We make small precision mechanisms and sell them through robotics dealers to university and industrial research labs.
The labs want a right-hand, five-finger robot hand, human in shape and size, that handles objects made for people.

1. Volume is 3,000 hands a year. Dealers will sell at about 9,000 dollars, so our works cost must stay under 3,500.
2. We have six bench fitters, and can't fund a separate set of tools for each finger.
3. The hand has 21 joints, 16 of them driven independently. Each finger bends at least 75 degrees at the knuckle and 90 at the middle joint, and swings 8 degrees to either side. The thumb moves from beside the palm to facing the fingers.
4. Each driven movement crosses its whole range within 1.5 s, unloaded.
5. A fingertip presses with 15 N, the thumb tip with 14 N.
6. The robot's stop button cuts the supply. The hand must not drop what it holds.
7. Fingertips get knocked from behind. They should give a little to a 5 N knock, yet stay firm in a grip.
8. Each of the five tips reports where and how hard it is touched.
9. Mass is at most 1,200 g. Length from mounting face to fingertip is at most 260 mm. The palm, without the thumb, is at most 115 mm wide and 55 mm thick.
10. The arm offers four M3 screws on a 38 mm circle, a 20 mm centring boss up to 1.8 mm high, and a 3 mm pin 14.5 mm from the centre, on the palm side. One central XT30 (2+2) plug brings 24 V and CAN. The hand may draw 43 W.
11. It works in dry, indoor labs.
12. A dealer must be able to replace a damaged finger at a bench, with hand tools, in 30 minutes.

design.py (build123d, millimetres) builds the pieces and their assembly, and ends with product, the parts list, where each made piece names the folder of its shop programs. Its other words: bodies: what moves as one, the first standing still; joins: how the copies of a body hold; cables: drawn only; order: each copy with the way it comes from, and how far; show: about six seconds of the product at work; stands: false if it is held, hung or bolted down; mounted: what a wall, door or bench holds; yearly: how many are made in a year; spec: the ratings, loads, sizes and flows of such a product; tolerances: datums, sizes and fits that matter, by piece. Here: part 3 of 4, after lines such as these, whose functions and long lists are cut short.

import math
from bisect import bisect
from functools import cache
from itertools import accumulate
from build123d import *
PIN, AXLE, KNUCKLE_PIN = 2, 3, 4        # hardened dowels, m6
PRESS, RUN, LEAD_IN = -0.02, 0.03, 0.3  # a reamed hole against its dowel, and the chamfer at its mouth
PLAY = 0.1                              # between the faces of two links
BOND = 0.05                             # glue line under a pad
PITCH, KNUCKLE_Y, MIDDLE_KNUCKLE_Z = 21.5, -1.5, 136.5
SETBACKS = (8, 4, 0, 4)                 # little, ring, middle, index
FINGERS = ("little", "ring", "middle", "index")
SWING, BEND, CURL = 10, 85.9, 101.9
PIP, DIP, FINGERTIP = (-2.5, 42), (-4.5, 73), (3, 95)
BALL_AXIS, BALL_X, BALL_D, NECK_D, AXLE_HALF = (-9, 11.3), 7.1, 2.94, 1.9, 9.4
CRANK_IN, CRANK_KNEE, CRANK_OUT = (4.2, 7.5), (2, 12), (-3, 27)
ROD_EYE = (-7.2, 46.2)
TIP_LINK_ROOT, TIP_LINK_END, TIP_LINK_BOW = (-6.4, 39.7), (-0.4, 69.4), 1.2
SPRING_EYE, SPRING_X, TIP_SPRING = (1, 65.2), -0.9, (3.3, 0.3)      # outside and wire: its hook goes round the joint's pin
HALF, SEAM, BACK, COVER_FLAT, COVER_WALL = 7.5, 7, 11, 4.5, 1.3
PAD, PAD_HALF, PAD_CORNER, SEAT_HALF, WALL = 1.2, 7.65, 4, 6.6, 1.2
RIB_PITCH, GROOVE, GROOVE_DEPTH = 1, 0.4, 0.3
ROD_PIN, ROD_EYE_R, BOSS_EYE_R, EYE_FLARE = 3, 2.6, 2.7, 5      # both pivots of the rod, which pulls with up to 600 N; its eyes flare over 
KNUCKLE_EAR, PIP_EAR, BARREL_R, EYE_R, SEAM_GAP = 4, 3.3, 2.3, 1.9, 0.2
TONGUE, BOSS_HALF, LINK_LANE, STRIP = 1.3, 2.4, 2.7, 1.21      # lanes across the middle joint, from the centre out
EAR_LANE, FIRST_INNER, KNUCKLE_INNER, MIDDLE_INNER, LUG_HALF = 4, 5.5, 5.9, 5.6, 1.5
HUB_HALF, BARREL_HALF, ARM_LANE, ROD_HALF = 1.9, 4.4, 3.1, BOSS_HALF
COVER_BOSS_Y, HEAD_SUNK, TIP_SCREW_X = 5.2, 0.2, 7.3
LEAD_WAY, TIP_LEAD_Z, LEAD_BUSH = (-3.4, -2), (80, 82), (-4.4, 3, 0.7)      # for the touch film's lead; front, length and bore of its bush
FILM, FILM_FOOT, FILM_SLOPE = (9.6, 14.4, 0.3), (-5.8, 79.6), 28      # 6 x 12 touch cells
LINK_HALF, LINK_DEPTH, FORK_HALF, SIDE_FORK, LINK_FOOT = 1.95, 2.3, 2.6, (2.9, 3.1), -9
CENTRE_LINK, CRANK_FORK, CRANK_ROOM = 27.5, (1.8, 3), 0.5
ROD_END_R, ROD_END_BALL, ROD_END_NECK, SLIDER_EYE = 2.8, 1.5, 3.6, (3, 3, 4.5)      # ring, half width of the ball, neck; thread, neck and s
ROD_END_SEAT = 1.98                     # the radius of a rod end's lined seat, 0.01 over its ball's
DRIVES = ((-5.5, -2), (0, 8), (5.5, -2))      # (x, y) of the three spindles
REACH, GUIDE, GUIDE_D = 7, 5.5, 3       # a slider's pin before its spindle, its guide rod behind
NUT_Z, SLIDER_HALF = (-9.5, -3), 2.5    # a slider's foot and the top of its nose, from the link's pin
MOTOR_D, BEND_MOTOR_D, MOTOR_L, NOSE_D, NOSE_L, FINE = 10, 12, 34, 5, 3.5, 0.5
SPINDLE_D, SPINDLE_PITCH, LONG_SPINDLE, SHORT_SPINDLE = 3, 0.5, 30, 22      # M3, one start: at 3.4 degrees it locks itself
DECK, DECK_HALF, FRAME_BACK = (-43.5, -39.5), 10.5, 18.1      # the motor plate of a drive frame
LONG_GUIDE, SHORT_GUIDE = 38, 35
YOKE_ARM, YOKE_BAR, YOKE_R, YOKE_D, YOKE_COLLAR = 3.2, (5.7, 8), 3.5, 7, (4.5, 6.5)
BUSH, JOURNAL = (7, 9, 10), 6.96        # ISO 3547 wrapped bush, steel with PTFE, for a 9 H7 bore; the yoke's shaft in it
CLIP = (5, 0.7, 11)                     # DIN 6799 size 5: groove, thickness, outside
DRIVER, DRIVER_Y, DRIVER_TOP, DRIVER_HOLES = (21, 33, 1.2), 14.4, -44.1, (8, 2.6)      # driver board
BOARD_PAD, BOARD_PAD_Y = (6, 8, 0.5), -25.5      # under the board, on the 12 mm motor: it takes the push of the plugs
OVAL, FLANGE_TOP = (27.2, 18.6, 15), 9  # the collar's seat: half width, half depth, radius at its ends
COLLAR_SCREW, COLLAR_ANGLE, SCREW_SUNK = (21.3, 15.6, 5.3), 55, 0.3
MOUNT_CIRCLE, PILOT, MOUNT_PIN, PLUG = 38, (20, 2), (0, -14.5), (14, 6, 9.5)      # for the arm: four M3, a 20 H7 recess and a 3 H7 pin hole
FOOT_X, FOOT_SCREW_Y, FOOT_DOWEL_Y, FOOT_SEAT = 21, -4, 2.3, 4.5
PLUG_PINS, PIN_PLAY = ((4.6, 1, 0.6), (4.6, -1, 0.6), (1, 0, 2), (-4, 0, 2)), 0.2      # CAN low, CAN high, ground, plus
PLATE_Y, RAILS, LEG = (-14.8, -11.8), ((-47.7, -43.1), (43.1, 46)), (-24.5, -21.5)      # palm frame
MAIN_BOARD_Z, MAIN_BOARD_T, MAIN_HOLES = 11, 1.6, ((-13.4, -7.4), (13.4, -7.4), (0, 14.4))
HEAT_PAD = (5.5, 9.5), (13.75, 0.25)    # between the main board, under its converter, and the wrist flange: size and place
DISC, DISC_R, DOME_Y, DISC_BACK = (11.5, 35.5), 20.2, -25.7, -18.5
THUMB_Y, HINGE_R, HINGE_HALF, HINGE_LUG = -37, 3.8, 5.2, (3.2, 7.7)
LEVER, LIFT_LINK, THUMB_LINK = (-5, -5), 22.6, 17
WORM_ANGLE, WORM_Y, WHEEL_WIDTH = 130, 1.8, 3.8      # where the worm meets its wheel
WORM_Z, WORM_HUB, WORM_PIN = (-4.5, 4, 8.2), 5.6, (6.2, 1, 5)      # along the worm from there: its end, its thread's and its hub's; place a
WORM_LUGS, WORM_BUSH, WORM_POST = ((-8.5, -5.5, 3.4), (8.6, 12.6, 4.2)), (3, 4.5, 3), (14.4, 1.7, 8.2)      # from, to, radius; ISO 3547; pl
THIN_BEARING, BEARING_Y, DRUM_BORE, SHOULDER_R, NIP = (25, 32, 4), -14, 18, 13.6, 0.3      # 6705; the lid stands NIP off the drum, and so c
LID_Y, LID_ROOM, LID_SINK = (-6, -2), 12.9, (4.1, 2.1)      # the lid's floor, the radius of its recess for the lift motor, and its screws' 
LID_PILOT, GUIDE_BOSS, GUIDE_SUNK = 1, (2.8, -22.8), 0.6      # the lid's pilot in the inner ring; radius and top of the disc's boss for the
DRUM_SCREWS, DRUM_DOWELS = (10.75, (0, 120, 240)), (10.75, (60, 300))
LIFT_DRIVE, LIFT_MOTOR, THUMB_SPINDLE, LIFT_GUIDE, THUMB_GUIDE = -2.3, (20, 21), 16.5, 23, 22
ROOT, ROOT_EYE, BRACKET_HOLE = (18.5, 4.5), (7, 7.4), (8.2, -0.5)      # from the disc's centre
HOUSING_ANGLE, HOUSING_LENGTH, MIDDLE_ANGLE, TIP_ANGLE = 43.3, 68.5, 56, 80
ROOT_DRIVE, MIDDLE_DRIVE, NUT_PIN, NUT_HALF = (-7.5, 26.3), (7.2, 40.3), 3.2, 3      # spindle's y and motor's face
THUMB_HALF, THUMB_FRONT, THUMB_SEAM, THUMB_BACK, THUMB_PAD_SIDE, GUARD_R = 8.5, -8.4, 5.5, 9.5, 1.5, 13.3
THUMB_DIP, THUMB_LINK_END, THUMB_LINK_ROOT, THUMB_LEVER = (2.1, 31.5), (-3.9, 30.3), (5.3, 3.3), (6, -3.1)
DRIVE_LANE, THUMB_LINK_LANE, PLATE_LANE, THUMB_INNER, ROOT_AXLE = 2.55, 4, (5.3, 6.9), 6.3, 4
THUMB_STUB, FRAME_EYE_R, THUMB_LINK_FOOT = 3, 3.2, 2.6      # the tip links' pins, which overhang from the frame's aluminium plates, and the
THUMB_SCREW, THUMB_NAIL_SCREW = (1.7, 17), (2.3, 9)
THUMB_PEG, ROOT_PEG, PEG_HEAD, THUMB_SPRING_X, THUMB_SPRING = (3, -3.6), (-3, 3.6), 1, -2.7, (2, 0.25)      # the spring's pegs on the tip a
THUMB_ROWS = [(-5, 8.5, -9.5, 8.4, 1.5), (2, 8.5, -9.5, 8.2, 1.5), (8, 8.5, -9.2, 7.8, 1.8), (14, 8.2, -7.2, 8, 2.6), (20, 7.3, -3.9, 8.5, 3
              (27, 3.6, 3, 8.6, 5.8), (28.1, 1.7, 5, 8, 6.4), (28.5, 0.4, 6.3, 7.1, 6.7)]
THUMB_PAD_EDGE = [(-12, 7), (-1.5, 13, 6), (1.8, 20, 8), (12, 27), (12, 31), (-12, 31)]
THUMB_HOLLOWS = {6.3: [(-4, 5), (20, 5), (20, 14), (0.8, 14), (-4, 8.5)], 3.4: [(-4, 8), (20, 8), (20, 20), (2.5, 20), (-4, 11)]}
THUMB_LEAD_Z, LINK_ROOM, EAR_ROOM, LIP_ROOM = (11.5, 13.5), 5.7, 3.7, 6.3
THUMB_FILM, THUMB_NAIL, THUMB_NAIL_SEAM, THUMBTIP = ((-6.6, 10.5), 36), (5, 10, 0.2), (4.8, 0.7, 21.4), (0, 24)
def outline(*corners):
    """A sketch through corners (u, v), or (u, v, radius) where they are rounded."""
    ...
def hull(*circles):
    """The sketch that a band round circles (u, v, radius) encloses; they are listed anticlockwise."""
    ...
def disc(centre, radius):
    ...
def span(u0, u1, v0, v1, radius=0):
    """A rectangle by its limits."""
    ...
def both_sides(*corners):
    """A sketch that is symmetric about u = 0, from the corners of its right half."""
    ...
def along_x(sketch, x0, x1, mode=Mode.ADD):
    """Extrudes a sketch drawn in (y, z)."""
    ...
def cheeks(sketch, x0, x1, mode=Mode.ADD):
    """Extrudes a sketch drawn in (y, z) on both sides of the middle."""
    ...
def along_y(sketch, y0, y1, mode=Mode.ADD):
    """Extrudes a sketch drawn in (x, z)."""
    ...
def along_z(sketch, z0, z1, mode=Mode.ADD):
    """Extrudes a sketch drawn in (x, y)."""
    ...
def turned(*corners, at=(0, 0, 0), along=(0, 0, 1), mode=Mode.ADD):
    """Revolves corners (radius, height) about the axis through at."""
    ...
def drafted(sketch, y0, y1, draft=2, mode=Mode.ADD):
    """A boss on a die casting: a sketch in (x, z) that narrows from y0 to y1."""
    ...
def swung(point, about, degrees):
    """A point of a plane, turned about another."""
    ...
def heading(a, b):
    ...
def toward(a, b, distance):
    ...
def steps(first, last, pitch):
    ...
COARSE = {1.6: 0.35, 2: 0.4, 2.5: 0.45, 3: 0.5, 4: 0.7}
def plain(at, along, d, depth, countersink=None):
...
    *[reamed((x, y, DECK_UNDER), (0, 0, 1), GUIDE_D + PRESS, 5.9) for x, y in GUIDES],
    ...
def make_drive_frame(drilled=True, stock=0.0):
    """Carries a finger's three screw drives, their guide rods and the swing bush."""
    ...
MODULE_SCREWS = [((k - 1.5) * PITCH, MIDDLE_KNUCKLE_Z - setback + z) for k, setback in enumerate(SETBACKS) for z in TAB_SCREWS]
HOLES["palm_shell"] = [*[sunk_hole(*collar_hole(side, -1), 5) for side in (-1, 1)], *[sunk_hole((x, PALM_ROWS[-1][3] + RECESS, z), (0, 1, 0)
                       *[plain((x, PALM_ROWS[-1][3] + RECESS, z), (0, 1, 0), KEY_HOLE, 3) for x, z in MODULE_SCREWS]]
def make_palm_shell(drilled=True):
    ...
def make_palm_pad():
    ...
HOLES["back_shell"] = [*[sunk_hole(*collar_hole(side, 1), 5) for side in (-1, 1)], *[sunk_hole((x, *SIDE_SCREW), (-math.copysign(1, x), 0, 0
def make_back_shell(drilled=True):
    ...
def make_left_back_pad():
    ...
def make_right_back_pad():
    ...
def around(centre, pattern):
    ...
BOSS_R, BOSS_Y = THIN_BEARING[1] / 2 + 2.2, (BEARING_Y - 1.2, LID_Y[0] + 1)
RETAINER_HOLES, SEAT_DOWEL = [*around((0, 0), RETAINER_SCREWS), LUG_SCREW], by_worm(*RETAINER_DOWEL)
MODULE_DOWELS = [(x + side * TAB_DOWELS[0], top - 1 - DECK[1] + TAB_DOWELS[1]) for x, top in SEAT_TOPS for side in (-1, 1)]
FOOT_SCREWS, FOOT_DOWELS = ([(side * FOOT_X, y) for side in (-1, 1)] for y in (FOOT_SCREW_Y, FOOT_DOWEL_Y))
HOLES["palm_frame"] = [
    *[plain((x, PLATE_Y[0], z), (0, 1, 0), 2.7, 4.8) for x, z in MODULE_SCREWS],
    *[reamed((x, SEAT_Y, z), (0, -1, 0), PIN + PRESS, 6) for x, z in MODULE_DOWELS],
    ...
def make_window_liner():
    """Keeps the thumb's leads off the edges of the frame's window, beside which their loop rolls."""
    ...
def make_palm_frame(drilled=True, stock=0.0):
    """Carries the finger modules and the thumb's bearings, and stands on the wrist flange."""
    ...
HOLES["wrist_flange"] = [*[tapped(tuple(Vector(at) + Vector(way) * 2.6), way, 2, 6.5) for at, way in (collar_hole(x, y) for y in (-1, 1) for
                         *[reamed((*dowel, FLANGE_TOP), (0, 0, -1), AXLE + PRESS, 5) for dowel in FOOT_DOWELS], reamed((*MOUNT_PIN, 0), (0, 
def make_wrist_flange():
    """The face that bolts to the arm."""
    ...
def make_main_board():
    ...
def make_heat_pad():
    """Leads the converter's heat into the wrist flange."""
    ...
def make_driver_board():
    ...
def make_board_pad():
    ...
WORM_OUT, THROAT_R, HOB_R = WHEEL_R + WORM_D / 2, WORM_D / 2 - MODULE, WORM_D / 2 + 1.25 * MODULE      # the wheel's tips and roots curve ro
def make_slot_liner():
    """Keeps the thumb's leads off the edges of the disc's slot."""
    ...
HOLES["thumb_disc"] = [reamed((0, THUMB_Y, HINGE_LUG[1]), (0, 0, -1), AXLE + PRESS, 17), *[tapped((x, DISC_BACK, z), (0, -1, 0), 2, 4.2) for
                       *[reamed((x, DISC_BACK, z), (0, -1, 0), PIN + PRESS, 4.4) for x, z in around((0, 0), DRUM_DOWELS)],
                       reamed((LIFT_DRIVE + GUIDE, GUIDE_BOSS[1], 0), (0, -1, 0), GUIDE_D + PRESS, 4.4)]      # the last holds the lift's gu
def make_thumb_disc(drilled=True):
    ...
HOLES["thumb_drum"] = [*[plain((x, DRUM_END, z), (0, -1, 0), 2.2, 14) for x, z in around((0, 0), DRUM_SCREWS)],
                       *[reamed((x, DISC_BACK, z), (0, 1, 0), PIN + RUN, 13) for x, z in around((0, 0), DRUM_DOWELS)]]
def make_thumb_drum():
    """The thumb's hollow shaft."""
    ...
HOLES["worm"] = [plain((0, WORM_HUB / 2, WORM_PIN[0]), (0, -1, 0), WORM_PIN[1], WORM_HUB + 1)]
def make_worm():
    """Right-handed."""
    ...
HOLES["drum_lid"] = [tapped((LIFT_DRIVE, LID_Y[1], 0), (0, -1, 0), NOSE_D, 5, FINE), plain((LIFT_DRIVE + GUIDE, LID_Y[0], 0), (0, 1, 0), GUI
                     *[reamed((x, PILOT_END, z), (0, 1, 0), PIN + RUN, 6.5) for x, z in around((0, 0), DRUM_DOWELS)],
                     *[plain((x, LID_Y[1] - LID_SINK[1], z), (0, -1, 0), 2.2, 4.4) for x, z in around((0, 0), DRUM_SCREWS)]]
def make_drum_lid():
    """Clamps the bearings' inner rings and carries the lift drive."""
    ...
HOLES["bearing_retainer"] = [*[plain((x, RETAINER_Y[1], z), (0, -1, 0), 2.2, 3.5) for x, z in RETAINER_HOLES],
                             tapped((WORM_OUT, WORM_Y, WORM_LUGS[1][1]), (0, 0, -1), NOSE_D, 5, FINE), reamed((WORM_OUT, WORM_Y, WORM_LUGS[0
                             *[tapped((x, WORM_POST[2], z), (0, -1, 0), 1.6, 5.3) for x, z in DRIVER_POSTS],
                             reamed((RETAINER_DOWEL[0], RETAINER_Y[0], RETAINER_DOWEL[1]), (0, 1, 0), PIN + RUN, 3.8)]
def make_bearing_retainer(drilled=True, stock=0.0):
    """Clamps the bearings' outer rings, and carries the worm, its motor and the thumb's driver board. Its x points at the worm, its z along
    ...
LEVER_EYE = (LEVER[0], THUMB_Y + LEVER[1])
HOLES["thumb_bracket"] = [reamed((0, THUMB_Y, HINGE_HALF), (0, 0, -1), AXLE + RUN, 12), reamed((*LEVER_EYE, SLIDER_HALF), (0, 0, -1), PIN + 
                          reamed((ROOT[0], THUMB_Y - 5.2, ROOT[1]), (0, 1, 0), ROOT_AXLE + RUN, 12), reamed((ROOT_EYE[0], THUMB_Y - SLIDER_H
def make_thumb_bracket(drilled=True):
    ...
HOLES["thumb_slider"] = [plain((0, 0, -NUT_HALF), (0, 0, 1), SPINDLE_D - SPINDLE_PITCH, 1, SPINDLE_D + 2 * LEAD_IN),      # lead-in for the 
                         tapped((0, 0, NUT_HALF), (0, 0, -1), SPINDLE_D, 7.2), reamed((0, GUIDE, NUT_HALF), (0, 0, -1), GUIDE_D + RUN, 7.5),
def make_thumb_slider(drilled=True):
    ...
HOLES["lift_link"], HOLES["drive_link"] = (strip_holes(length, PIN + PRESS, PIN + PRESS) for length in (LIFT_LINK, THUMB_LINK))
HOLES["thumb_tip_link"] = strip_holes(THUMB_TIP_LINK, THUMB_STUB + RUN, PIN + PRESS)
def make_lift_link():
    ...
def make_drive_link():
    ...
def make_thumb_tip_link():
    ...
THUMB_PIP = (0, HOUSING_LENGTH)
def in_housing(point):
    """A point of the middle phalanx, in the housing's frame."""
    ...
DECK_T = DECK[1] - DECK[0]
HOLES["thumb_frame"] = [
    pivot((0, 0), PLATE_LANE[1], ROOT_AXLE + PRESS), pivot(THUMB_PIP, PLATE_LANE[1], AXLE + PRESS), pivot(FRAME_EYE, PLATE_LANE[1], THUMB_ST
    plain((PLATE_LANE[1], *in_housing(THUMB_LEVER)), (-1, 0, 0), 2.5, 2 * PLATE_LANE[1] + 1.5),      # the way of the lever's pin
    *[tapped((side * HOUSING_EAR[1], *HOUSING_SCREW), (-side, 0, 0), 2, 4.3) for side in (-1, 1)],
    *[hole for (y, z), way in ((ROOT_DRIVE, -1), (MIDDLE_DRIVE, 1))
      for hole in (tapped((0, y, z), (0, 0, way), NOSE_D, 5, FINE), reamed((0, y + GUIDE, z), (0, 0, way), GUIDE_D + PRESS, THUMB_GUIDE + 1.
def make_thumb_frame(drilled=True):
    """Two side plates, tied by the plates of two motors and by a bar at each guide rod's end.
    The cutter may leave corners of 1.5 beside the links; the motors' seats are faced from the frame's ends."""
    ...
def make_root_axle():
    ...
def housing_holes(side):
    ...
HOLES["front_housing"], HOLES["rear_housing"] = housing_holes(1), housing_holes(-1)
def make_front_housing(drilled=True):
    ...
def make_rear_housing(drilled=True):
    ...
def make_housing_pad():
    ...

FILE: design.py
# ================================================================ thumb phalanges
THUMB_PAD = [(-12, 10.4), (THUMB_PAD_SIDE, 10.4, 1.2), (THUMB_PAD_SIDE, 26.4), (-2.2, 27.2, 2), (-12, 20.6)]
HOLES["thumb_middle"] = [pivot((0, 0), THUMB_HALF, AXLE + RUN), pivot(THUMB_DIP, PLATE_LANE[1], AXLE + RUN), pivot(THUMB_LEVER, SLIDER_HALF, PIN + RUN), cover_screw_hole(THUMB_SCREW, THUMB_FRONT)]


def spring_peg(centre):
    """A headed peg for a hook of the thumb's spring."""
    along_x(disc(centre, 0.6), THUMB_SPRING_X - 1, -LUG_HALF)
    along_x(disc(centre, PEG_HEAD), THUMB_SPRING_X - 1, THUMB_SPRING_X - 0.3)


def make_thumb_middle(drilled=True):
    seat, wide = THUMB_FRONT + PAD, PLATE_LANE[1] + PLAY
    side = outline((2.5, 0), (3.8, 5), (THUMB_SEAM, 5), (THUMB_SEAM, THUMB_DIP[1] - 1), THUMB_DIP, (-2.2, 27.2), (-12, 20.6), (-8.3, 10.4), (-6, 3.3), (-2.6, -1.8)) + disc((0, 0), 3.6)
    with BuildPart() as part:
        phalanx(THUMB_FRONT, span(-12, THUMB_PAD_SIDE, THUMB_PAD[0][1], 40, 1), side - disc(THUMB_DIP, 5), THUMB_INNER, THUMB_HALF, THUMB_SEAM)
        along_z(trough(wide, seat + WALL, 2.8, THUMB_SEAM + 1), -5, 9, Mode.SUBTRACT)      # room for the frame's plates
        along_y(span(-wide, wide, -6, 6.5), -10, 0, Mode.SUBTRACT)
        along_y(span(-PLATE_LANE[0], PLATE_LANE[0], 22.6, 40), -10, 0, Mode.SUBTRACT)
        cheeks(disc(THUMB_DIP, 3.3) + outline((-6.1, 19.2), (5.3, 19.2), (5.3, THUMB_DIP[1]), (-0.7, 33), (-1.7, 27.5), (-6.1, 24.5)), *PLATE_LANE)      # ears of the tip joint
        along_x(outline((seat + 0.4, 6.5), (-3, -2, 2), (7.9, -6.7, 2.1), (8.4, -1, 2), (3, 1.5, 4), (seat + 0.4, 15)), -LUG_HALF, LUG_HALF)      # rib, ending in the drive's lever
        along_x(disc(THUMB_LEVER, EYE_R), -SLIDER_HALF, SLIDER_HALF)
        spring_peg(ROOT_PEG)
        drill(HOLES["thumb_middle"] * drilled)
    return part.part


HOLES["thumb_cover"] = [cover_thread(THUMB_SCREW, THUMB_SEAM)]


def guard(under=0.0):
    """The drum that hides the thumb's middle joint from behind, or the room so far under it."""
    r, half = GUARD_R - under, THUMB_HALF - 0.1 - under
    return turned((0, -half), (r, -half, 3 - under), (r, half, 3 - under), (0, half), along=(1, 0, 0), mode=Mode.PRIVATE)


def make_thumb_cover(drilled=True):
    with BuildPart() as part:
        along_z(cover_section(THUMB_HALF, THUMB_SEAM, THUMB_BACK), 6.5, THUMB_DIP[1] - 0.3)
        add(guard() & along_x(span(THUMB_SEAM, 15, 2.5, 15), -10, 10, Mode.PRIVATE))
        along_z(cover_section(THUMB_HALF, THUMB_SEAM, THUMB_BACK, COVER_WALL), 0, 40, Mode.SUBTRACT)
        add(guard(COVER_WALL), mode=Mode.SUBTRACT)
        along_x(disc(THUMB_DIP, 4.8), -10, 10, Mode.SUBTRACT)
        cover_fittings(THUMB_INNER, (14, 19), THUMB_SCREW, THUMB_SEAM, THUMB_BACK)
        along_z(span(-PLATE_LANE[0], PLATE_LANE[0], 0, LIP_ROOM) - span(-THUMB_LINK_LANE, THUMB_LINK_LANE, 0, LIP_ROOM), 13, 20, Mode.SUBTRACT)      # room for the tip links
        drill(HOLES["thumb_cover"] * drilled)
    return part.part


def make_thumb_pad():
    with BuildPart() as part:
        zone = Pos(-BOND, BOND) * outline(*THUMB_PAD) - disc(THUMB_DIP, 4.8)
        ribbed_pad(THUMB_FRONT, zone, (11.4, 22.4), THUMB_PAD_SIDE, THUMB_HALF)
    return part.part


@cache
def thumb_tip_skin(under=0.0):
    return tip_skin(THUMB_ROWS, under)


def in_tip(point):
    """A point of the middle phalanx, in the tip's frame."""
    return swung((point[0] - THUMB_DIP[0], point[1] - THUMB_DIP[1]), (0, 0), MIDDLE_ANGLE - TIP_ANGLE)


THUMB_EYE = in_tip(THUMB_LINK_END)
HOLES["thumb_tip"] = [pivot((0, 0), THUMB_HALF, AXLE + PRESS), plain((-THUMB_HALF + 0.05, *THUMB_NAIL_SCREW), (1, 0, 0), 1.8, 3.5, 3 + 2 * HEAD_SUNK)]


def make_thumb_tip(drilled=True):
    slot_end, (seam, foot, top) = cushion_end(THUMB_EYE, (0, 0)), THUMB_NAIL_SEAM
    with BuildPart() as part:
        add(thumb_tip_skin())
        along_x(outline(*THUMB_PAD_EDGE), -10, 10, Mode.SUBTRACT)
        film_seat(*THUMB_FILM)
        along_x(outline((-12, 12), (-7.5, 6.3), (-3, 2.1), (seam, foot), (seam, top + PLAY), (14, top + PLAY), (14, 31), (-12, 31)) + disc((0, 0), 4.5), -10, 10, Mode.INTERSECT)
        along_x(span(-12, 9, -6, LINK_ROOM), -PLATE_LANE[0], PLATE_LANE[0], Mode.SUBTRACT)
        along_x(span(-12, 9, -6, EAR_ROOM), -PLATE_LANE[1] - PLAY, PLATE_LANE[1] + PLAY, Mode.SUBTRACT)
        tip_hollow(THUMB_HOLLOWS, THUMB_LEAD_Z)
        along_x(hull((*slot_end, 2), (*THUMB_EYE, 2), (*THUMB_PEG, 1.1), (0, 0, 3), (-5, 6.5, 1.2)), -LUG_HALF, LUG_HALF)
        along_x(hull((*slot_end, 1.05), (*THUMB_EYE, 1.05)), -2, 2, Mode.SUBTRACT)
        spring_peg(THUMB_PEG)
        drill(HOLES["thumb_tip"] * drilled)
    return part.part


HOLES["thumb_nail"] = [tapped((-6.1, *THUMB_NAIL_SCREW), (1, 0, 0), 1.6, 4.4)]


def make_thumb_nail(drilled=True):
    seam, foot, top = THUMB_NAIL_SEAM
    with BuildPart() as part:
        add(thumb_tip_skin())
        along_x(span(seam, 14, foot, top), -10, 10, Mode.INTERSECT)
        nail(thumb_tip_skin(), *THUMB_NAIL, seam)
        drafted(span(-6.2, -2.9, THUMB_NAIL_SCREW[1] - 2.1, THUMB_NAIL_SCREW[1] + 2.1, 0.6), seam, THUMB_NAIL_SCREW[0] - 1.9, 1.5)
        along_y(span(4.9, 6.2, 6.5, 13.8), seam - 1.2, seam)
        drill(HOLES["thumb_nail"] * drilled)
    return part.part


def make_thumb_tip_pad():
    with BuildPart() as part:
        add(thumb_tip_skin())
        tip_grooves(thumb_tip_skin(GROOVE_DEPTH), (21, 3), steps(13, 59, 2.3))
        along_x(Pos(-BOND / 2, BOND / 2) * outline(*THUMB_PAD_EDGE), -10, 10, Mode.INTERSECT)
        film_seat(*THUMB_FILM, BOND, FILM[2], Mode.SUBTRACT)
    return part.part


PEG_IN_MIDDLE = swung((THUMB_DIP[0] + THUMB_PEG[0], THUMB_DIP[1] + THUMB_PEG[1]), THUMB_DIP, TIP_ANGLE - MIDDLE_ANGLE)
THUMB_SPRING_ENDS = toward(ROOT_PEG, PEG_IN_MIDDLE, PEG_HEAD), toward(PEG_IN_MIDDLE, ROOT_PEG, PEG_HEAD)


def make_thumb_spring():
    return coil(math.dist(*THUMB_SPRING_ENDS), *THUMB_SPRING)


# ================================================================ bought parts
def make_dowel(d, length):
    """As ISO 8734."""
    r, c = d / 2, d / 10
    with BuildPart() as part:
        turned((0, 0), (r - c, 0), (r, c), (r, length - c), (r - c, length), (0, length))
    return part.part


def make_cross_screw(length):
    """ISO 7046 M1.6, countersunk, with a cross recess."""
    with BuildPart() as part:
        turned((0, 0), (1.5, 0), (0.8, -0.7), (0.8, 0.2 - length), (0.6, -length), (0, -length))
        notch = both_sides((0.25, -0.8), (0.85, 0))
        along_x(notch, -0.17, 0.17, Mode.SUBTRACT)
        along_y(notch, -0.17, 0.17, Mode.SUBTRACT)
    return part.part


def hex_socket(across, top, depth):
    along_z(outline(*[swung((across / math.sqrt(3), 0), (0, 0), 60 * k) for k in range(6)]), top - depth, top, Mode.SUBTRACT)


def make_cap_screw(d, length):
    """ISO 4762."""
    head, key = {1.6: (3, 1.5), 2: (3.8, 1.5), 2.5: (4.5, 2), 3: (5.5, 2.5), 4: (7, 3)}[d]
    with BuildPart() as part:
        turned((0, d), (head / 2 - d / 12, d), (head / 2, 0.9 * d), (head / 2, 0), (d / 2, 0), (d / 2, 0.12 * d - length), (0.38 * d, -length), (0, -length))
        hex_socket(key, d, 0.55 * d)
    return part.part


def make_sunk_screw(length):
    """DIN 7991 M2."""
    with BuildPart() as part:
        turned((0, 0), (2, 0), (1, -1), (1, 0.2 - length), (0.8, -length), (0, -length))
        hex_socket(1.3, 0, 0.9)
    return part.part


def make_ring(bore, outside, width):
    """A bush, a sleeve, or one ring of a bearing."""
    with BuildPart() as part:
        turned((bore / 2, 0), (outside / 2 - 0.2, 0), (outside / 2, 0.2), (outside / 2, width - 0.2), (outside / 2 - 0.2, width), (bore / 2, width))
    return part.part


def make_clip():
    """DIN 6799."""
    with BuildPart() as part:
        along_z(disc((0, 0), CLIP[2] / 2) - disc((0, 0), CLIP[0] / 2) - both_sides((2.05, 0), (2.05, -2), (3.4, -6)), 0, CLIP[1])
    return part.part


def make_gear_motor(d=MOTOR_D, length=MOTOR_L):
    """Encoder, motor, planetary gearhead and a threaded nose with the thrust bearing; its face lies on z = 0."""
    r, gearhead, encoder = d / 2, -0.32 * length, 3.5 - length
    with BuildPart() as part:
        turned((SPINDLE_D / 2 + 0.03, -2), (SPINDLE_D / 2 + 0.03, NOSE_L), (NOSE_D / 2 - 0.3, NOSE_L), (NOSE_D / 2, NOSE_L - 0.3), (NOSE_D / 2, 0), (r - 0.2, 0), (r, -0.2),
               (r, gearhead), (r - 0.3, gearhead), (r - 0.3, gearhead - 0.4), (r - 0.05, gearhead - 0.4), (r - 0.05, encoder), (r - 0.4, encoder), (r - 0.4, 0.4 - length), (r - 0.8, -length),
               (0, -length), (0, -6), (SPINDLE_D / 2 + 0.03, -6), (SPINDLE_D / 2 + 0.03, -4), (2.6, -4), (2.6, -2))
        cheeks(span(-r, r, -length, 2 - length), r - 1, r, Mode.SUBTRACT)      # flats for a key from the end
    return part.part


def make_spindle(length):
    """A gear motor's output shaft, with its thrust collar; length stands out of the motor's plate."""
    r, end = SPINDLE_D / 2, DECK[1] - DECK[0] + length
    with BuildPart() as part:
        turned((0, -5.9), (r, -5.9), (r, -3.99), (2.5, -3.99), (2.5, -2.01), (r, -2.01), (r, end - 0.3), (r - 0.3, end), (0, end))
    return part.part


def make_motor_shaft():
    """The output shaft of the disc's gear motor, with a cross hole for the worm's pin."""
    face = WORM_LUGS[1][1]
    with BuildPart() as part:
        add(make_spindle(face - WORM_LUGS[0][0] - DECK_T))
        along_y(disc((0, face - WORM_PIN[0]), WORM_PIN[1] / 2), -AXLE, AXLE, Mode.SUBTRACT)
    return part.part


def make_wrapped_bush(bore, outside, length):
    """ISO 3547: it is oversize for its H7 bore."""
    return make_ring(bore, outside - PRESS, length)

def make_wrist_socket():
    """XT30 (2+2): two power pins and two signal pins in a keyed shroud that opens downward."""
    width, depth, height = PLUG
    with BuildPart() as part:
        along_z(outline((-width / 2, -depth / 2, 2.5), (width / 2, -depth / 2, 0.5), (width / 2, depth / 2, 0.5), (-width / 2, depth / 2, 2.5)), -height, 0)
        along_z(outline((0.7 - width / 2, 0.7 - depth / 2, 1.8), (width / 2 - 0.7, 0.7 - depth / 2), (width / 2 - 0.7, depth / 2 - 0.7), (0.7 - width / 2, depth / 2 - 0.7, 1.8)), -height, -3.5, Mode.SUBTRACT)
        for x, y, d in PLUG_PINS:
            along_z(disc((x, y), d / 2), 1 - height, MAIN_BOARD_T + 0.8)
    return part.part


def make_rod_end(d=2, neck=ROD_END_NECK, shank=4):
    """A miniature rod end's housing, with a threaded shank toward -z."""
    r = d / 2
    with BuildPart() as part:
        along_x(disc((0, 0), ROD_END_R), -1, 1)
        turned((0, -2.2), (0.9, -2.2), (r, -neck), (r, 0.2 - neck - shank), (r - 0.2, -neck - shank), (0, -neck - shank))
        add(Solid.make_sphere(ROD_END_SEAT).moved(Location((0, 0, 0), (0, 90, 0))), mode=Mode.SUBTRACT)
    return part.part


def make_rod_end_ball():
    with BuildPart() as part:
        Sphere(ROD_END_SEAT - 0.01, rotation=(0, 90, 0))
        along_x(disc((0, 0), 3) - disc((0, 0), PIN / 2), -ROD_END_BALL, ROD_END_BALL, Mode.INTERSECT)
    return part.part


# ================================================================ places
KNUCKLES = [Pos((k - 1.5) * PITCH, KNUCKLE_Y, MIDDLE_KNUCKLE_Z - setback) for k, setback in enumerate(SETBACKS)]
CENTRE_FOOT = (DRIVES[1][1] - REACH, CRANK_IN[1] - math.sqrt(CENTRE_LINK ** 2 - (CRANK_IN[0] - DRIVES[1][1] + REACH) ** 2))
FEET = [(x, y - REACH, LINK_FOOT if x else CENTRE_FOOT[1]) for x, y in DRIVES]      # the three links' lower pins


def aimed(at, along):
    """The place of a piece whose z points along."""
    return Plane(at, z_dir=along).location


def pinned(point, x):
    """The place of a dowel that starts at x and lies along +x."""
    return aimed((x, *point), (1, 0, 0))


def leaning(a, b):
    """The place of a link whose z runs from pivot a toward pivot b."""
    return Pos(0, *a) * Rot(heading(a, b) - 90, 0, 0)


def strips(a, b, lane):
    """The places of two flat links from pivot a to pivot b, one on each side."""
    return [Plane((x, *a), x_dir=(0, b[0] - a[0], b[1] - a[1]), z_dir=(1, 0, 0)).location for x in (-lane - STRIP, lane)]


def screwed(hole, sunk=0.0):
    """The place of a screw whose head lies in the mouth of a hole."""
    return aimed(Vector(hole["at"]) + Vector(hole["along"]).normalized() * sunk, -Vector(hole["along"]))


def each_finger(piece, *places):
    return [knuckle * place * piece for knuckle in KNUCKLES for place in places or [Pos()]]


def thumb_place(at, angle):
    return Plane(at, x_dir=(0, -1, 0), z_dir=(math.cos(math.radians(angle)), 0, math.sin(math.radians(angle)))).location


def spot(place, *point):
    return list((place * Pos(*point)).position)


AT_DISC = Pos(DISC[0], 0, DISC[1])
AT_LIFT = AT_DISC * Plane((0, 0, 0), x_dir=(0, 0, -1), z_dir=(0, -1, 0)).location      # x along the hinge, z out of the palm
AT_HOUSING = thumb_place(spot(AT_DISC, ROOT[0], THUMB_Y, ROOT[1]), HOUSING_ANGLE)
AT_MIDDLE = thumb_place(spot(AT_HOUSING, 0, *THUMB_PIP), MIDDLE_ANGLE)
AT_TIP = thumb_place(spot(AT_MIDDLE, 0, *THUMB_DIP), TIP_ANGLE)
AT_RETAINER = AT_DISC * Rot(0, -WORM_ANGLE, 0)
AT_WORM = AT_RETAINER * Pos(WORM_OUT, WORM_Y, 0)
AT_DISC_MOTOR = AT_WORM * Pos(0, 0, WORM_LUGS[1][1]) * Rot(0, 180, 0)
AT_DRIVER = Plane((0, DRIVER_Y, DRIVER_TOP), x_dir=(-1, 0, 0), z_dir=(0, 1, 0)).location
AT_THUMB_DRIVER = AT_RETAINER * Plane((WORM_OUT, WORM_POST[2], WORM_POST[0] - DRIVER_HOLES[1]), x_dir=(1, 0, 0), z_dir=(0, 1, 0)).location
DRIVERS = [*[knuckle * AT_DRIVER for knuckle in KNUCKLES], AT_THUMB_DRIVER]
BEARINGS = [AT_DISC * aimed((0, BEARING_Y + k * THIN_BEARING[2], 0), (0, 1, 0)) for k in (0, 1)]
BALL_CIRCLE = (THIN_BEARING[0] + THIN_BEARING[1]) / 2


class PushDrive:
    """One of the thumb's screw drives, in a frame whose x lies along its pins. way: 1 if its spindle points along z, else -1."""

    def __init__(self, frame, face, way, eye, link):
        self.frame, self.eye = frame, eye
        self.pin = face[0] - NUT_PIN, eye[1] - way * math.sqrt(link ** 2 - (eye[0] - face[0] + NUT_PIN) ** 2)
        self.motor, self.guide = (frame * aimed((0, face[0] + offset_y, face[1]), (0, 0, way)) for offset_y in (0, GUIDE))
        self.slider = frame * Pos(0, face[0], self.pin[1])
        self.links = [frame * place for place in strips(self.pin, eye, DRIVE_LANE)]
        self.pins = [frame * pinned(point, -3.75) for point in (self.pin, eye)]


PUSH_DRIVES = [PushDrive(AT_LIFT, (LIFT_DRIVE, -LID_Y[1]), 1, (LEVER_EYE[0], -LEVER_EYE[1]), LIFT_LINK),
               PushDrive(AT_HOUSING, ROOT_DRIVE, -1, swung((ROOT_EYE[0] - ROOT[0], ROOT_EYE[1] - ROOT[1]), (0, 0), 90 - HOUSING_ANGLE), THUMB_LINK),
               PushDrive(AT_HOUSING, MIDDLE_DRIVE, 1, in_housing(THUMB_LEVER), THUMB_LINK)]


def each(piece, places):
    return [place * piece for place in places]


if __name__ == "__main__":
    assembly = Compound(children=[
        make_palm_frame(),  # Palm frame-1
        make_window_liner(),  # Window liner-1
        make_wrist_flange(),  # Wrist flange-1
        *each(make_cap_screw(4, 12), [aimed((*screw, FOOT_SEAT), (0, 0, -1)) for screw in FOOT_SCREWS]),  # Flange screw
        *each(make_dowel(AXLE, 8), [Pos(*dowel, FLANGE_TOP - 4) for dowel in FOOT_DOWELS]),  # Flange dowel
        Pos(*HEAT_PAD[1], FLANGE_TOP) * make_heat_pad(),  # Heat pad-1
        Pos(0, 0, MAIN_BOARD_Z) * make_main_board(),  # Main board-1
        Pos(0, 0, MAIN_BOARD_Z) * make_wrist_socket(),  # Wrist socket-1
        *each(make_cap_screw(2, 6), [Pos(*centre, MAIN_BOARD_Z + MAIN_BOARD_T) for centre in MAIN_HOLES]),  # Board screw
        *each(make_driver_board(), DRIVERS),  # Driver board
        *each(make_board_pad(), [place * Pos(0, BOARD_PAD_Y, 0) for place in DRIVERS]),  # Board pad
        *each(make_cap_screw(1.6, 5), [place * Pos(side * DRIVER_HOLES[0], -DRIVER_HOLES[1], DRIVER[2]) for place in DRIVERS for side in (-1, 1)]),  # Driver screw
        *each(make_cap_screw(2.5, 8), [aimed((x, PLATE_Y[0], z), (0, -1, 0)) for x, z in MODULE_SCREWS]),  # Module screw
        *each(make_dowel(PIN, 6), [aimed((x, PLATE_Y[0], z), (0, 1, 0)) for x, z in MODULE_DOWELS]),  # Module dowel
        make_palm_shell(),  # Palm shell-1
        make_back_shell(),  # Back shell-1
        make_palm_pad(),  # Palm pad-1
        make_left_back_pad(),  # Left back pad-1
        make_right_back_pad(),  # Right back pad-1
        *each(make_sunk_screw(8), [screwed(h, SCREW_SUNK) for shell in ("palm_shell", "back_shell") for h in HOLES[shell][:2]]),  # Collar screw
        *each(make_sunk_screw(10), [screwed(h, 0.1) for h in HOLES["palm_shell"][2:4]]),  # Palm screw
        *each(make_sunk_screw(5), [screwed(h, 0.05) for h in HOLES["back_shell"][2:]]),  # Side screw
        *each(make_ring(BALL_CIRCLE + 0.1, *THIN_BEARING[1:]), BEARINGS),  # Outer ring
        *each(make_ring(THIN_BEARING[0], BALL_CIRCLE - 0.1, THIN_BEARING[2]), BEARINGS),  # Inner ring
        AT_RETAINER * make_bearing_retainer(),  # Bearing retainer-1
        aimed((SEAT_DOWEL[0], BOSS_Y[1] + 2, SEAT_DOWEL[1]), (0, -1, 0)) * make_dowel(PIN, 6),  # Retainer dowel-1
        *each(make_cap_screw(2, 6), [AT_RETAINER * screwed(h) for h in HOLES["bearing_retainer"][:4]]),  # Retainer screw
        AT_DISC_MOTOR * make_gear_motor(BEND_MOTOR_D),  # Disc motor-1
        AT_DISC_MOTOR * make_motor_shaft(),  # Disc shaft-1
        AT_WORM * make_worm(),  # Worm-1
        AT_WORM * aimed((0, -WORM_PIN[2] / 2, WORM_PIN[0]), (0, 1, 0)) * make_dowel(*WORM_PIN[1:]),  # Worm pin-1
        AT_WORM * Pos(0, 0, WORM_LUGS[0][0]) * make_wrapped_bush(WORM_BUSH[0] + RUN, *WORM_BUSH[1:]),  # Worm bush-1
        AT_DISC * make_thumb_drum(),  # Thumb drum-1
        AT_DISC * make_drum_lid(),  # Drum lid-1
        *each(make_dowel(PIN, 20), [aimed((x, LID_Y[1], z), (0, -1, 0)) for x, z in around(DISC, DRUM_DOWELS)]),  # Drum dowel
        AT_DISC * make_thumb_disc(),  # Thumb disc-1
        AT_DISC * make_slot_liner(),  # Slot liner-1
        *each(make_cap_screw(2, 18), [AT_DISC * screwed(h) for h in HOLES["drum_lid"][-3:]]),  # Drum screw
        PUSH_DRIVES[0].motor * make_gear_motor(*LIFT_MOTOR),  # Lift motor-1
        PUSH_DRIVES[0].motor * make_spindle(THUMB_SPINDLE),  # Lift spindle-1
        *each(make_gear_motor(), [drive.motor for drive in PUSH_DRIVES[1:]]),  # Thumb motor
        *each(make_spindle(THUMB_SPINDLE), [drive.motor for drive in PUSH_DRIVES[1:]]),  # Thumb spindle
        PUSH_DRIVES[0].guide * Pos(0, 0, GUIDE_SUNK) * make_dowel(GUIDE_D, LIFT_GUIDE),  # Lift guide rod-1
        *each(make_dowel(GUIDE_D, THUMB_GUIDE), [drive.guide for drive in PUSH_DRIVES[1:]]),  # Thumb guide rod
        *each(make_thumb_slider(), [drive.slider for drive in PUSH_DRIVES]),  # Thumb slider
        *each(make_lift_link(), PUSH_DRIVES[0].links),  # Lift link
        *each(make_drive_link(), [place for drive in PUSH_DRIVES[1:] for place in drive.links]),  # Drive link
        *each(make_dowel(PIN, 7.5), [place for drive in PUSH_DRIVES for place in drive.pins]),  # Drive pin
        AT_DISC * make_thumb_bracket(),  # Thumb bracket-1
        AT_DISC * Pos(0, THUMB_Y, -7.5) * make_dowel(AXLE, 15),  # Hinge pin-1
        AT_HOUSING * make_thumb_frame(),  # Thumb frame-1
        AT_HOUSING * pinned((0, 0), 0) * make_root_axle(),  # Root axle-1
        AT_HOUSING * make_front_housing(),  # Front housing-1
        AT_HOUSING * make_rear_housing(),  # Rear housing-1
        AT_HOUSING * make_housing_pad(),  # Housing pad-1
        *each(make_sunk_screw(10), [AT_HOUSING * screwed(housing_holes(side)[0], 0.2) for side in (1, -1)]),  # Root screw
        *each(make_sunk_screw(6), [AT_HOUSING * screwed(housing_holes(side)[1], 0.05) for side in (1, -1)]),  # Housing screw
        AT_MIDDLE * make_thumb_middle(),  # Thumb middle-1
        AT_MIDDLE * make_thumb_cover(),  # Thumb cover-1
        AT_MIDDLE * make_thumb_pad(),  # Thumb pad-1
        AT_MIDDLE * screwed(HOLES["thumb_middle"][-1], HEAD_SUNK) * make_cross_screw(14),  # Thumb cover screw-1
        *each(make_dowel(AXLE, 16), [place * pinned((0, 0), -8) for place in (AT_MIDDLE, AT_TIP)]),  # Thumb joint pin
        *each(make_thumb_tip_link(), [AT_MIDDLE * place for place in strips(THUMB_LINK_ROOT, THUMB_LINK_END, THUMB_LINK_LANE)]),  # Thumb tip link
        *each(make_dowel(THUMB_STUB, 3), [AT_MIDDLE * pinned(THUMB_LINK_ROOT, x) for x in (-PLATE_LANE[1], PLATE_LANE[1] - 3)]),  # Thumb stub pin
        AT_MIDDLE * pinned(THUMB_LINK_END, -5) * make_dowel(PIN, 10),  # Thumb link pin-1
        AT_MIDDLE * Pos(THUMB_SPRING_X, 0, 0) * leaning(*THUMB_SPRING_ENDS) * make_thumb_spring(),  # Thumb spring-1
        AT_TIP * leaning(THUMB_EYE, cushion_end(THUMB_EYE, (0, 0))) * make_tip_cushion(),  # Thumb cushion-1
        AT_TIP * make_thumb_tip(),  # Thumb tip-1
        AT_TIP * make_thumb_nail(),  # Thumb nail-1
        AT_TIP * screwed(HOLES["thumb_tip"][-1], HEAD_SUNK) * make_cross_screw(4),  # Thumb nail screw-1
        AT_TIP * film_plane(*THUMB_FILM).location * make_touch_film(),  # Thumb film-1
        AT_TIP * Pos(0, 0, THUMB_LEAD_Z[0]) * make_lead_bush(),  # Thumb lead bush-1
        AT_TIP * make_thumb_tip_pad(),  # Thumb tip pad-1
        *each_finger(make_drive_frame()),  # Drive frame
        *each_finger(make_gear_motor(), *[Pos(x, y, DECK[0]) for x, y in DRIVES[::2]]),  # Knuckle motor
        *each_finger(make_spindle(LONG_SPINDLE), *[Pos(x, y, DECK[0]) for x, y in DRIVES[::2]]),  # Knuckle spindle
        *each_finger(make_gear_motor(BEND_MOTOR_D), Pos(*DRIVES[1], DECK[0])),  # Bend motor
        *each_finger(make_spindle(SHORT_SPINDLE), Pos(*DRIVES[1], DECK[0])),  # Bend spindle
        *each_finger(make_dowel(GUIDE_D, LONG_GUIDE), *[Pos(x, y, DECK[0]) for x, y in GUIDES[::2]]),  # Long guide rod
        *each_finger(make_dowel(GUIDE_D, SHORT_GUIDE), Pos(*GUIDES[1], DECK[0])),  # Short guide rod
        *each_finger(make_slider(), *[Pos(x, y, LINK_FOOT) for x, y in DRIVES[::2]]),  # Slider
        *each_finger(make_centre_slider(), Pos(*DRIVES[1], CENTRE_FOOT[1])),  # Centre slider
        *each_finger(make_rod_end(*SLIDER_EYE), *map(Pos, FEET)),  # Slider rod end
        *each_finger(make_rod_end_ball(), *map(Pos, FEET)),  # Slider ball
        *each_finger(make_dowel(PIN, 6), *[pinned((y, z), x - 3 + math.copysign(PLAY, x)) for x, y, z in FEET[::2]]),  # Link pin
        *each_finger(make_dowel(PIN, 5), pinned(CENTRE_FOOT, -2.5)),  # Centre link pin
        *each_finger(make_left_link()),  # Left link
        *each_finger(make_right_link()),  # Right link
        *each_finger(make_link_cap(), Pos(-BALL_X, 0, 0), Pos(BALL_X, 0, 0)),  # Link cap
        *each_finger(make_cross_screw(4), *[Pos(x, 0, 0) * screwed(h) for x in (-BALL_X, BALL_X) for h in HOLES["link_cap"]]),  # Cap screw
        *each_finger(make_centre_link(), leaning(CRANK_IN, CENTRE_FOOT) * Rot(180, 0, 0)),  # Centre link
        *each_finger(make_rod_end(), leaning(CRANK_IN, CENTRE_FOOT) * Rot(180, 0, 0)),  # Rod end
        *each_finger(make_rod_end_ball(), Pos(0, *CRANK_IN)),  # Rod end ball
        *each_finger(make_wrapped_bush(*BUSH), aimed((0, FRAME_BACK, 0), (0, -1, 0))),  # Swing bush
        *each_finger(make_knuckle_yoke()),  # Knuckle yoke
        *each_finger(make_clip(), Pos(0, CLIP_Y + CLIP[1], 0) * Rot(90, 0, 0)),  # Yoke clip
        *each_finger(make_dowel(KNUCKLE_PIN, HALF - YOKE_ARM), pinned((0, 0), -HALF), pinned((0, 0), YOKE_ARM)),  # Knuckle pin
        *each_finger(make_first_phalanx()),  # First phalanx
        *each_finger(make_first_cover()),  # First cover
        *each_finger(make_first_pad()),  # First pad
        *each_finger(make_ball_axle(), pinned(BALL_AXIS, 0)),  # Ball axle
        *each_finger(make_bell_crank()),  # Bell crank
        *each_finger(make_dowel(PIN, 6), pinned(CRANK_IN, -3)),  # Crank pin

        *each_finger(make_pull_rod(), leaning(CRANK_OUT, ROD_EYE)),  # Pull rod
        *each_finger(make_dowel(ROD_PIN, 2 * ROD_HALF), pinned(CRANK_OUT, -ROD_HALF)),  # Rod pin
        *each_finger(make_middle_phalanx()),  # Middle phalanx
        *each_finger(make_middle_cover()),  # Middle cover
        *each_finger(make_middle_pad()),  # Middle pad
        *each_finger(make_dowel(ROD_PIN, 2 * BOSS_HALF), pinned(ROD_EYE, -BOSS_HALF)),  # Boss pin
        *each_finger(make_dowel(PIN, 14), pinned(PIP, -7), pinned(DIP, -7)),  # Joint pin
        *each_finger(make_cross_screw(16), screwed(HOLES["first_phalanx"][-1], HEAD_SUNK)),  # First cover screw
        *each_finger(make_cross_screw(14), screwed(HOLES["middle_phalanx"][-1], HEAD_SUNK)),  # Middle cover screw
        *each_finger(make_tip_link(), *strips(TIP_LINK_ROOT, TIP_LINK_END, LINK_LANE)),  # Tip link
        *each_finger(make_dowel(PIN, 3), pinned(TIP_LINK_ROOT, -FIRST_INNER), pinned(TIP_LINK_ROOT, FIRST_INNER - 3)),  # Stub pin
        *each_finger(make_dowel(PIN, 8), pinned(TIP_LINK_END, -4)),  # Tip link pin
        *each_finger(make_tip_spring(), Pos(SPRING_X, 0, 0) * leaning(*SPRING_ENDS)),  # Tip spring
        *each_finger(make_tip_cushion(), leaning(TIP_LINK_END, cushion_end(TIP_LINK_END, DIP))),  # Tip cushion
        *each_finger(make_tip_phalanx()),  # Tip phalanx
        *each_finger(make_nail_cover()),  # Nail cover
        *each_finger(make_cross_screw(4), screwed(HOLES["tip_phalanx"][-1], HEAD_SUNK)),  # Nail screw
        *each_finger(make_touch_film(), film_plane(FILM_FOOT, FILM_SLOPE).location),  # Touch film
        *each_finger(make_lead_bush(), Pos(0, 0, TIP_LEAD_Z[0])),  # Lead bush
        *each_finger(make_tip_pad()),  # Tip pad
    ])


# ================================================================ product
STEEL = "stainless steel 420"
CAST = "aluminium A356"            # aged to T6 by the foundry before it is drilled, to yield at 200 MPa
DIE_CAST, RUBBER = "aluminium A380", "silicone"
BRIGHT, SILVER, DARK = "stainless steel", "#c4c6c9 paint", "#352d2e plastic"
UP, DOWN, FORE, AFT, LEFT, RIGHT = [0, 0, 1], [0, 0, -1], [0, -1, 0], [0, 1, 0], [-1, 0, 0], [1, 0, 0]


def made(material, finish, *names):
    return {name: {"folder": name.lower().replace(" ", "_"), "material": material, "finish": finish} for name in names}


def dowels(d, length, *names):
    """Lengths that ISO 8734 doesn't list are ground to order."""
    return {name: {"bought": f"hardened dowel pin ISO 8734 A, {d} m6 x {length}", "material": "bearing steel 100Cr6", "finish": "steel"} for name in names}


def male(d, pitch, z0, z1):
    return [{"male": True, "d": d, "pitch": pitch, "from": [0, 0, z0], "to": [0, 0, z1]}]


def cross_screws(length, *names):
    return {name: {"bought": f"countersunk cross-recess screw ISO 7046 M1.6x{length}", "material": "stainless steel 304", "finish": BRIGHT,
                   "threads": male(1.6, COARSE[1.6], -0.7, -length)} for name in names}


def screw_drive(name, kind, grams, length):
    unit = {"bought": f"{kind}, with preloaded thrust bearing and hardened M3 x 0.5 spindle", "material": "stainless steel 304", "finish": BRIGHT}
    return {f"{name} motor": {**unit, "grams": grams, "threads": male(NOSE_D, FINE, 0, NOSE_L)},
            f"{name} spindle": {**unit, "grams": 2, "threads": male(SPINDLE_D, SPINDLE_PITCH, NOSE_L, DECK[1] - DECK[0] + length)}}


def put(copies, way=None, travel=30):
    return {"put": [copies] if isinstance(copies, str) else copies, **({"from": way, "travel": travel} if way else {})}


def group(name, *stages):
    return {"group": name, "steps": list(stages)}


def joint(name, kind, on, moves, at, axis, travel=None):
    return {"name": name, "type": kind, "on": on, "moves": moves, "at": list(at), "axis": list(axis), **({"range": list(travel)} if travel else {})}


def lead_screw(name, on, at, axis, spindle, slider):
    """The joints and the couple of one screw drive."""
    return ([joint(f"{name} slide", "slide", on, f"{name} slider", at, axis), joint(f"{name} screw", "hinge", on, f"{name} spindle", at, axis)],
            {"follows": f"{name} screw", "drive": f"{name} slide", "ratio": -360 / SPINDLE_PITCH, "between": [spindle, slider]})


def finger(k):
    """Bodies, joins, joints and order of assembly of one finger module."""
    f = FINGERS[k]
    at = lambda point, x=0: spot(KNUCKLES[k], x, *point)
    one = lambda *names: [f"{name}-{k + 1}" for name in names]
    many = lambda name, count: [f"{name}-{k * count + j + 1}" for j in range(count)]
    frame, bearing, yoke, clip, first, middle, tip, crank, rod, axle, spring = one(
        "Drive frame", "Swing bush", "Knuckle yoke", "Yoke clip", "First phalanx", "Middle phalanx", "Tip phalanx", "Bell crank", "Pull rod", "Ball axle", "Tip spring")
    first_cover, middle_cover, nail_cover, first_pad, middle_pad, tip_pad, film, nail_screw = one(
        "First cover", "Middle cover", "Nail cover", "First pad", "Middle pad", "Tip pad", "Touch film", "Nail screw")
    rod_end, ball, crank_pin, rod_pin, boss_pin, tip_pin, cushion, board, board_pad = one(
        "Rod end", "Rod end ball", "Crank pin", "Rod pin", "Boss pin", "Tip link pin", "Tip cushion", "Driver board", "Board pad")
    eyes, balls, links, (bush,) = many("Slider rod end", 3), many("Slider ball", 3), one("Left link", "Centre link", "Right link"), one("Lead bush")
    motors, spindles, guides, sliders, link_pins = ([many(outer, 2)[0], *one(inner), many(outer, 2)[1]] for outer, inner in (
        ("Knuckle motor", "Bend motor"), ("Knuckle spindle", "Bend spindle"), ("Long guide rod", "Short guide rod"), ("Slider", "Centre slider"), ("Link pin", "Centre link pin")))
    caps, cap_screws, knuckle_pins, joint_pins = many("Link cap", 2), many("Cap screw", 4), many("Knuckle pin", 2), many("Joint pin", 2)
    cover_screws, tip_links, stubs = one("First cover screw", "Middle cover screw"), many("Tip link", 2), many("Stub pin", 2)
    lanes = [f"{f} {lane}" for lane in ("left", "centre", "right")]
    bodies = {f"{f} yoke": [yoke, clip, *knuckle_pins], f"{f} first": [first, first_cover, first_pad, cover_screws[0], axle, *stubs],
              f"{f} middle": [middle, middle_cover, middle_pad, cover_screws[1], boss_pin, *joint_pins, spring],
              f"{f} tip": [tip, nail_cover, nail_screw, film, tip_pad, cushion, bush], f"{f} crank": [crank, crank_pin, ball], f"{f} rod": [rod, rod_pin], f"{f} tip links": [*tip_links, tip_pin]}
    joints = [joint(f"{f} swing", "hinge", "palm", f"{f} yoke", at((0, 0)), AFT, (-SWING, SWING)),
              joint(f"{f} knuckle", "hinge", f"{f} yoke", f"{f} first", at((0, 0)), RIGHT, (0, BEND)),
              joint(f"{f} middle joint", "hinge", f"{f} first", f"{f} middle", at(PIP), RIGHT, (0, CURL)),
              joint(f"{f} tip joint", "hinge", f"{f} middle", f"{f} tip", at(DIP), RIGHT),
              joint(f"{f} crank pivot", "hinge", f"{f} first", f"{f} crank", at(BALL_AXIS), RIGHT),
              joint(f"{f} rod pivot", "hinge", f"{f} crank", f"{f} rod", at(CRANK_OUT), RIGHT),
              joint(f"{f} tip link pivot", "hinge", f"{f} first", f"{f} tip links", at(TIP_LINK_ROOT), RIGHT)]
    loops = [{"between": [f"{f} rod", f"{f} middle"], "at": at(ROD_EYE), "axis": RIGHT}, {"between": [f"{f} tip links", f"{f} tip"], "at": at(TIP_LINK_END), "axis": RIGHT}]
    couples = []
    for j, (lane, (x, y, z)) in enumerate(zip(lanes, FEET)):
        bodies |= {f"{lane} spindle": [spindles[j]], f"{lane} slider": [sliders[j], eyes[j]],
                   f"{lane} link": [links[j], link_pins[j], balls[j], *([caps[j // 2], *cap_screws[j:j + 2]] if x else [rod_end])]}
        pair, couple = lead_screw(lane, "palm", at((y + REACH, z), x), UP, spindles[j], sliders[j])
        joints += [*pair, joint(f"{lane} link pivot", "ball", f"{lane} slider", f"{lane} link", at((y, z), x), RIGHT)]
        couples.append(couple)
        loops.append({"between": [f"{lane} link", f"{f} first" if x else f"{f} crank"], "type": "ball", "axis": RIGHT,
                      "at": at(BALL_AXIS, math.copysign(BALL_X, x)) if x else at(CRANK_IN)})
    pressed = [(bearing, frame), *[(guide, frame) for guide in guides], *[(pin, yoke) for pin in knuckle_pins], *zip(link_pins, links), (axle, first), (crank_pin, crank), (rod_pin, rod),
               (boss_pin, middle), *[(pin, middle) for pin in joint_pins], *[(stub, first) for stub in stubs], *[(tip_pin, link) for link in tip_links]]
    glued = [(first_pad, first), (middle_pad, middle), (film, tip), (tip_pad, tip), (cushion, tip), (bush, tip), (rod_end, links[1]), *zip(eyes, sliders)]      # rod ends: with threadlocker
    joins = [*[[*pair, "press"] for pair in pressed], *[[*pair, "glue"] for pair in glued], [clip, yoke, "snap"]]
    drives = [{"joint": f"{f} knuckle", "by": [motors[0], spindles[0]], "rated": 1.7, "peak": 2.5, "speed": 74, "with": f"{f} swing"},
              {"joint": f"{f} swing", "by": [motors[2], spindles[2]], "rated": 1.5, "peak": 2.2, "speed": 113, "with": f"{f} knuckle"},
              {"joint": f"{f} middle joint", "by": [motors[1], spindles[1]], "rated": 1.4, "peak": 2.1, "speed": 114, "with": f"{f} knuckle"}]
    seat = list(film_plane(FILM_FOOT, FILM_SLOPE).z_dir)
    order = group(
        f"{f} module",
        put(frame), put(bearing, AFT),
        *[stage for j in (1, 0, 2) for stage in (group(lanes[j], put(sliders[j]), put([eyes[j], balls[j]], UP, 12)), put(f"@{lanes[j]}", FORE))],
        put(guides, DOWN, 40), *[put([motor, spindle], DOWN, 40) for motor, spindle in zip(motors, spindles)], put(yoke, FORE), put(clip, UP, 15),
        group(f"{f} finger",
              put(middle), put(rod, FORE), put(boss_pin, RIGHT),
              group(f"{f} crank", put(crank), put([rod_end, ball], DOWN), put(crank_pin, RIGHT), put(links[1], list(Vector(0, *CENTRE_FOOT) - Vector(0, *CRANK_IN)))),
              put(f"@{f} crank", DOWN), put(rod_pin, RIGHT),
              group(f"{f} tip", put(tip), put(film, seat), put(tip_pad, seat), put(bush, AFT), put(nail_cover, AFT), put(nail_screw, RIGHT),
                    put(cushion, RIGHT), put(tip_links[0], LEFT), put(tip_links[1], RIGHT), put(tip_pin, RIGHT)),
              {"put": [f"@{f} tip"], "path": [[0, 0, 3], [0, 30, 0]]}, put(joint_pins[1], RIGHT),
              {"put": [first], "path": [[0, 0, -3.8], [0, -35, 0]]}, put(joint_pins[0], RIGHT), put(stubs[0], LEFT), put(stubs[1], RIGHT), put(axle, RIGHT),
              put(spring, AFT), put([first_cover, middle_cover], AFT), put(cover_screws, FORE), put([first_pad, middle_pad], FORE),
              {"put": [links[0]], "path": [[0, 1.55, 0], [-20, 0, 0]]}, {"put": [links[2]], "path": [[0, 1.55, 0], [20, 0, 0]]}, put(caps, FORE), put(cap_screws, FORE)),
        put(f"@{f} finger", UP, 40), put(knuckle_pins[0], LEFT), put(knuckle_pins[1], RIGHT), put(link_pins[0], LEFT), put(link_pins[1], RIGHT), put(link_pins[2], RIGHT),
        group(f"{f} driver", put(board), put(board_pad, FORE)), put(f"@{f} driver", AFT), put(many("Driver screw", 2), AFT))
    return {"bodies": bodies, "joints": joints, "loops": loops, "couples": couples, "joins": joins, "drives": drives, "order": [order],
            "springs": [{"copy": spring, "from": [f"{f} middle", at(SPRING_ENDS[0], SPRING_X)], "to": [f"{f} tip", at(SPRING_ENDS[1], SPRING_X)]}],
            "cables": finger_cables(k), "tools": [{"on": tip_pad, "at": at(FINGERTIP), "payload_kg": 1.5}]}


def copies(name, first, last=None):
    return [f"{name}-{k}" for k in range(first, (last or first) + 1)]


def firsts(*names):
    return [f"{name}-1" for name in names]


def way_in(place, *direction):
    """A direction of a piece's own frame, in the hand's."""
    return list(Vector(spot(place, *direction)) - place.position)
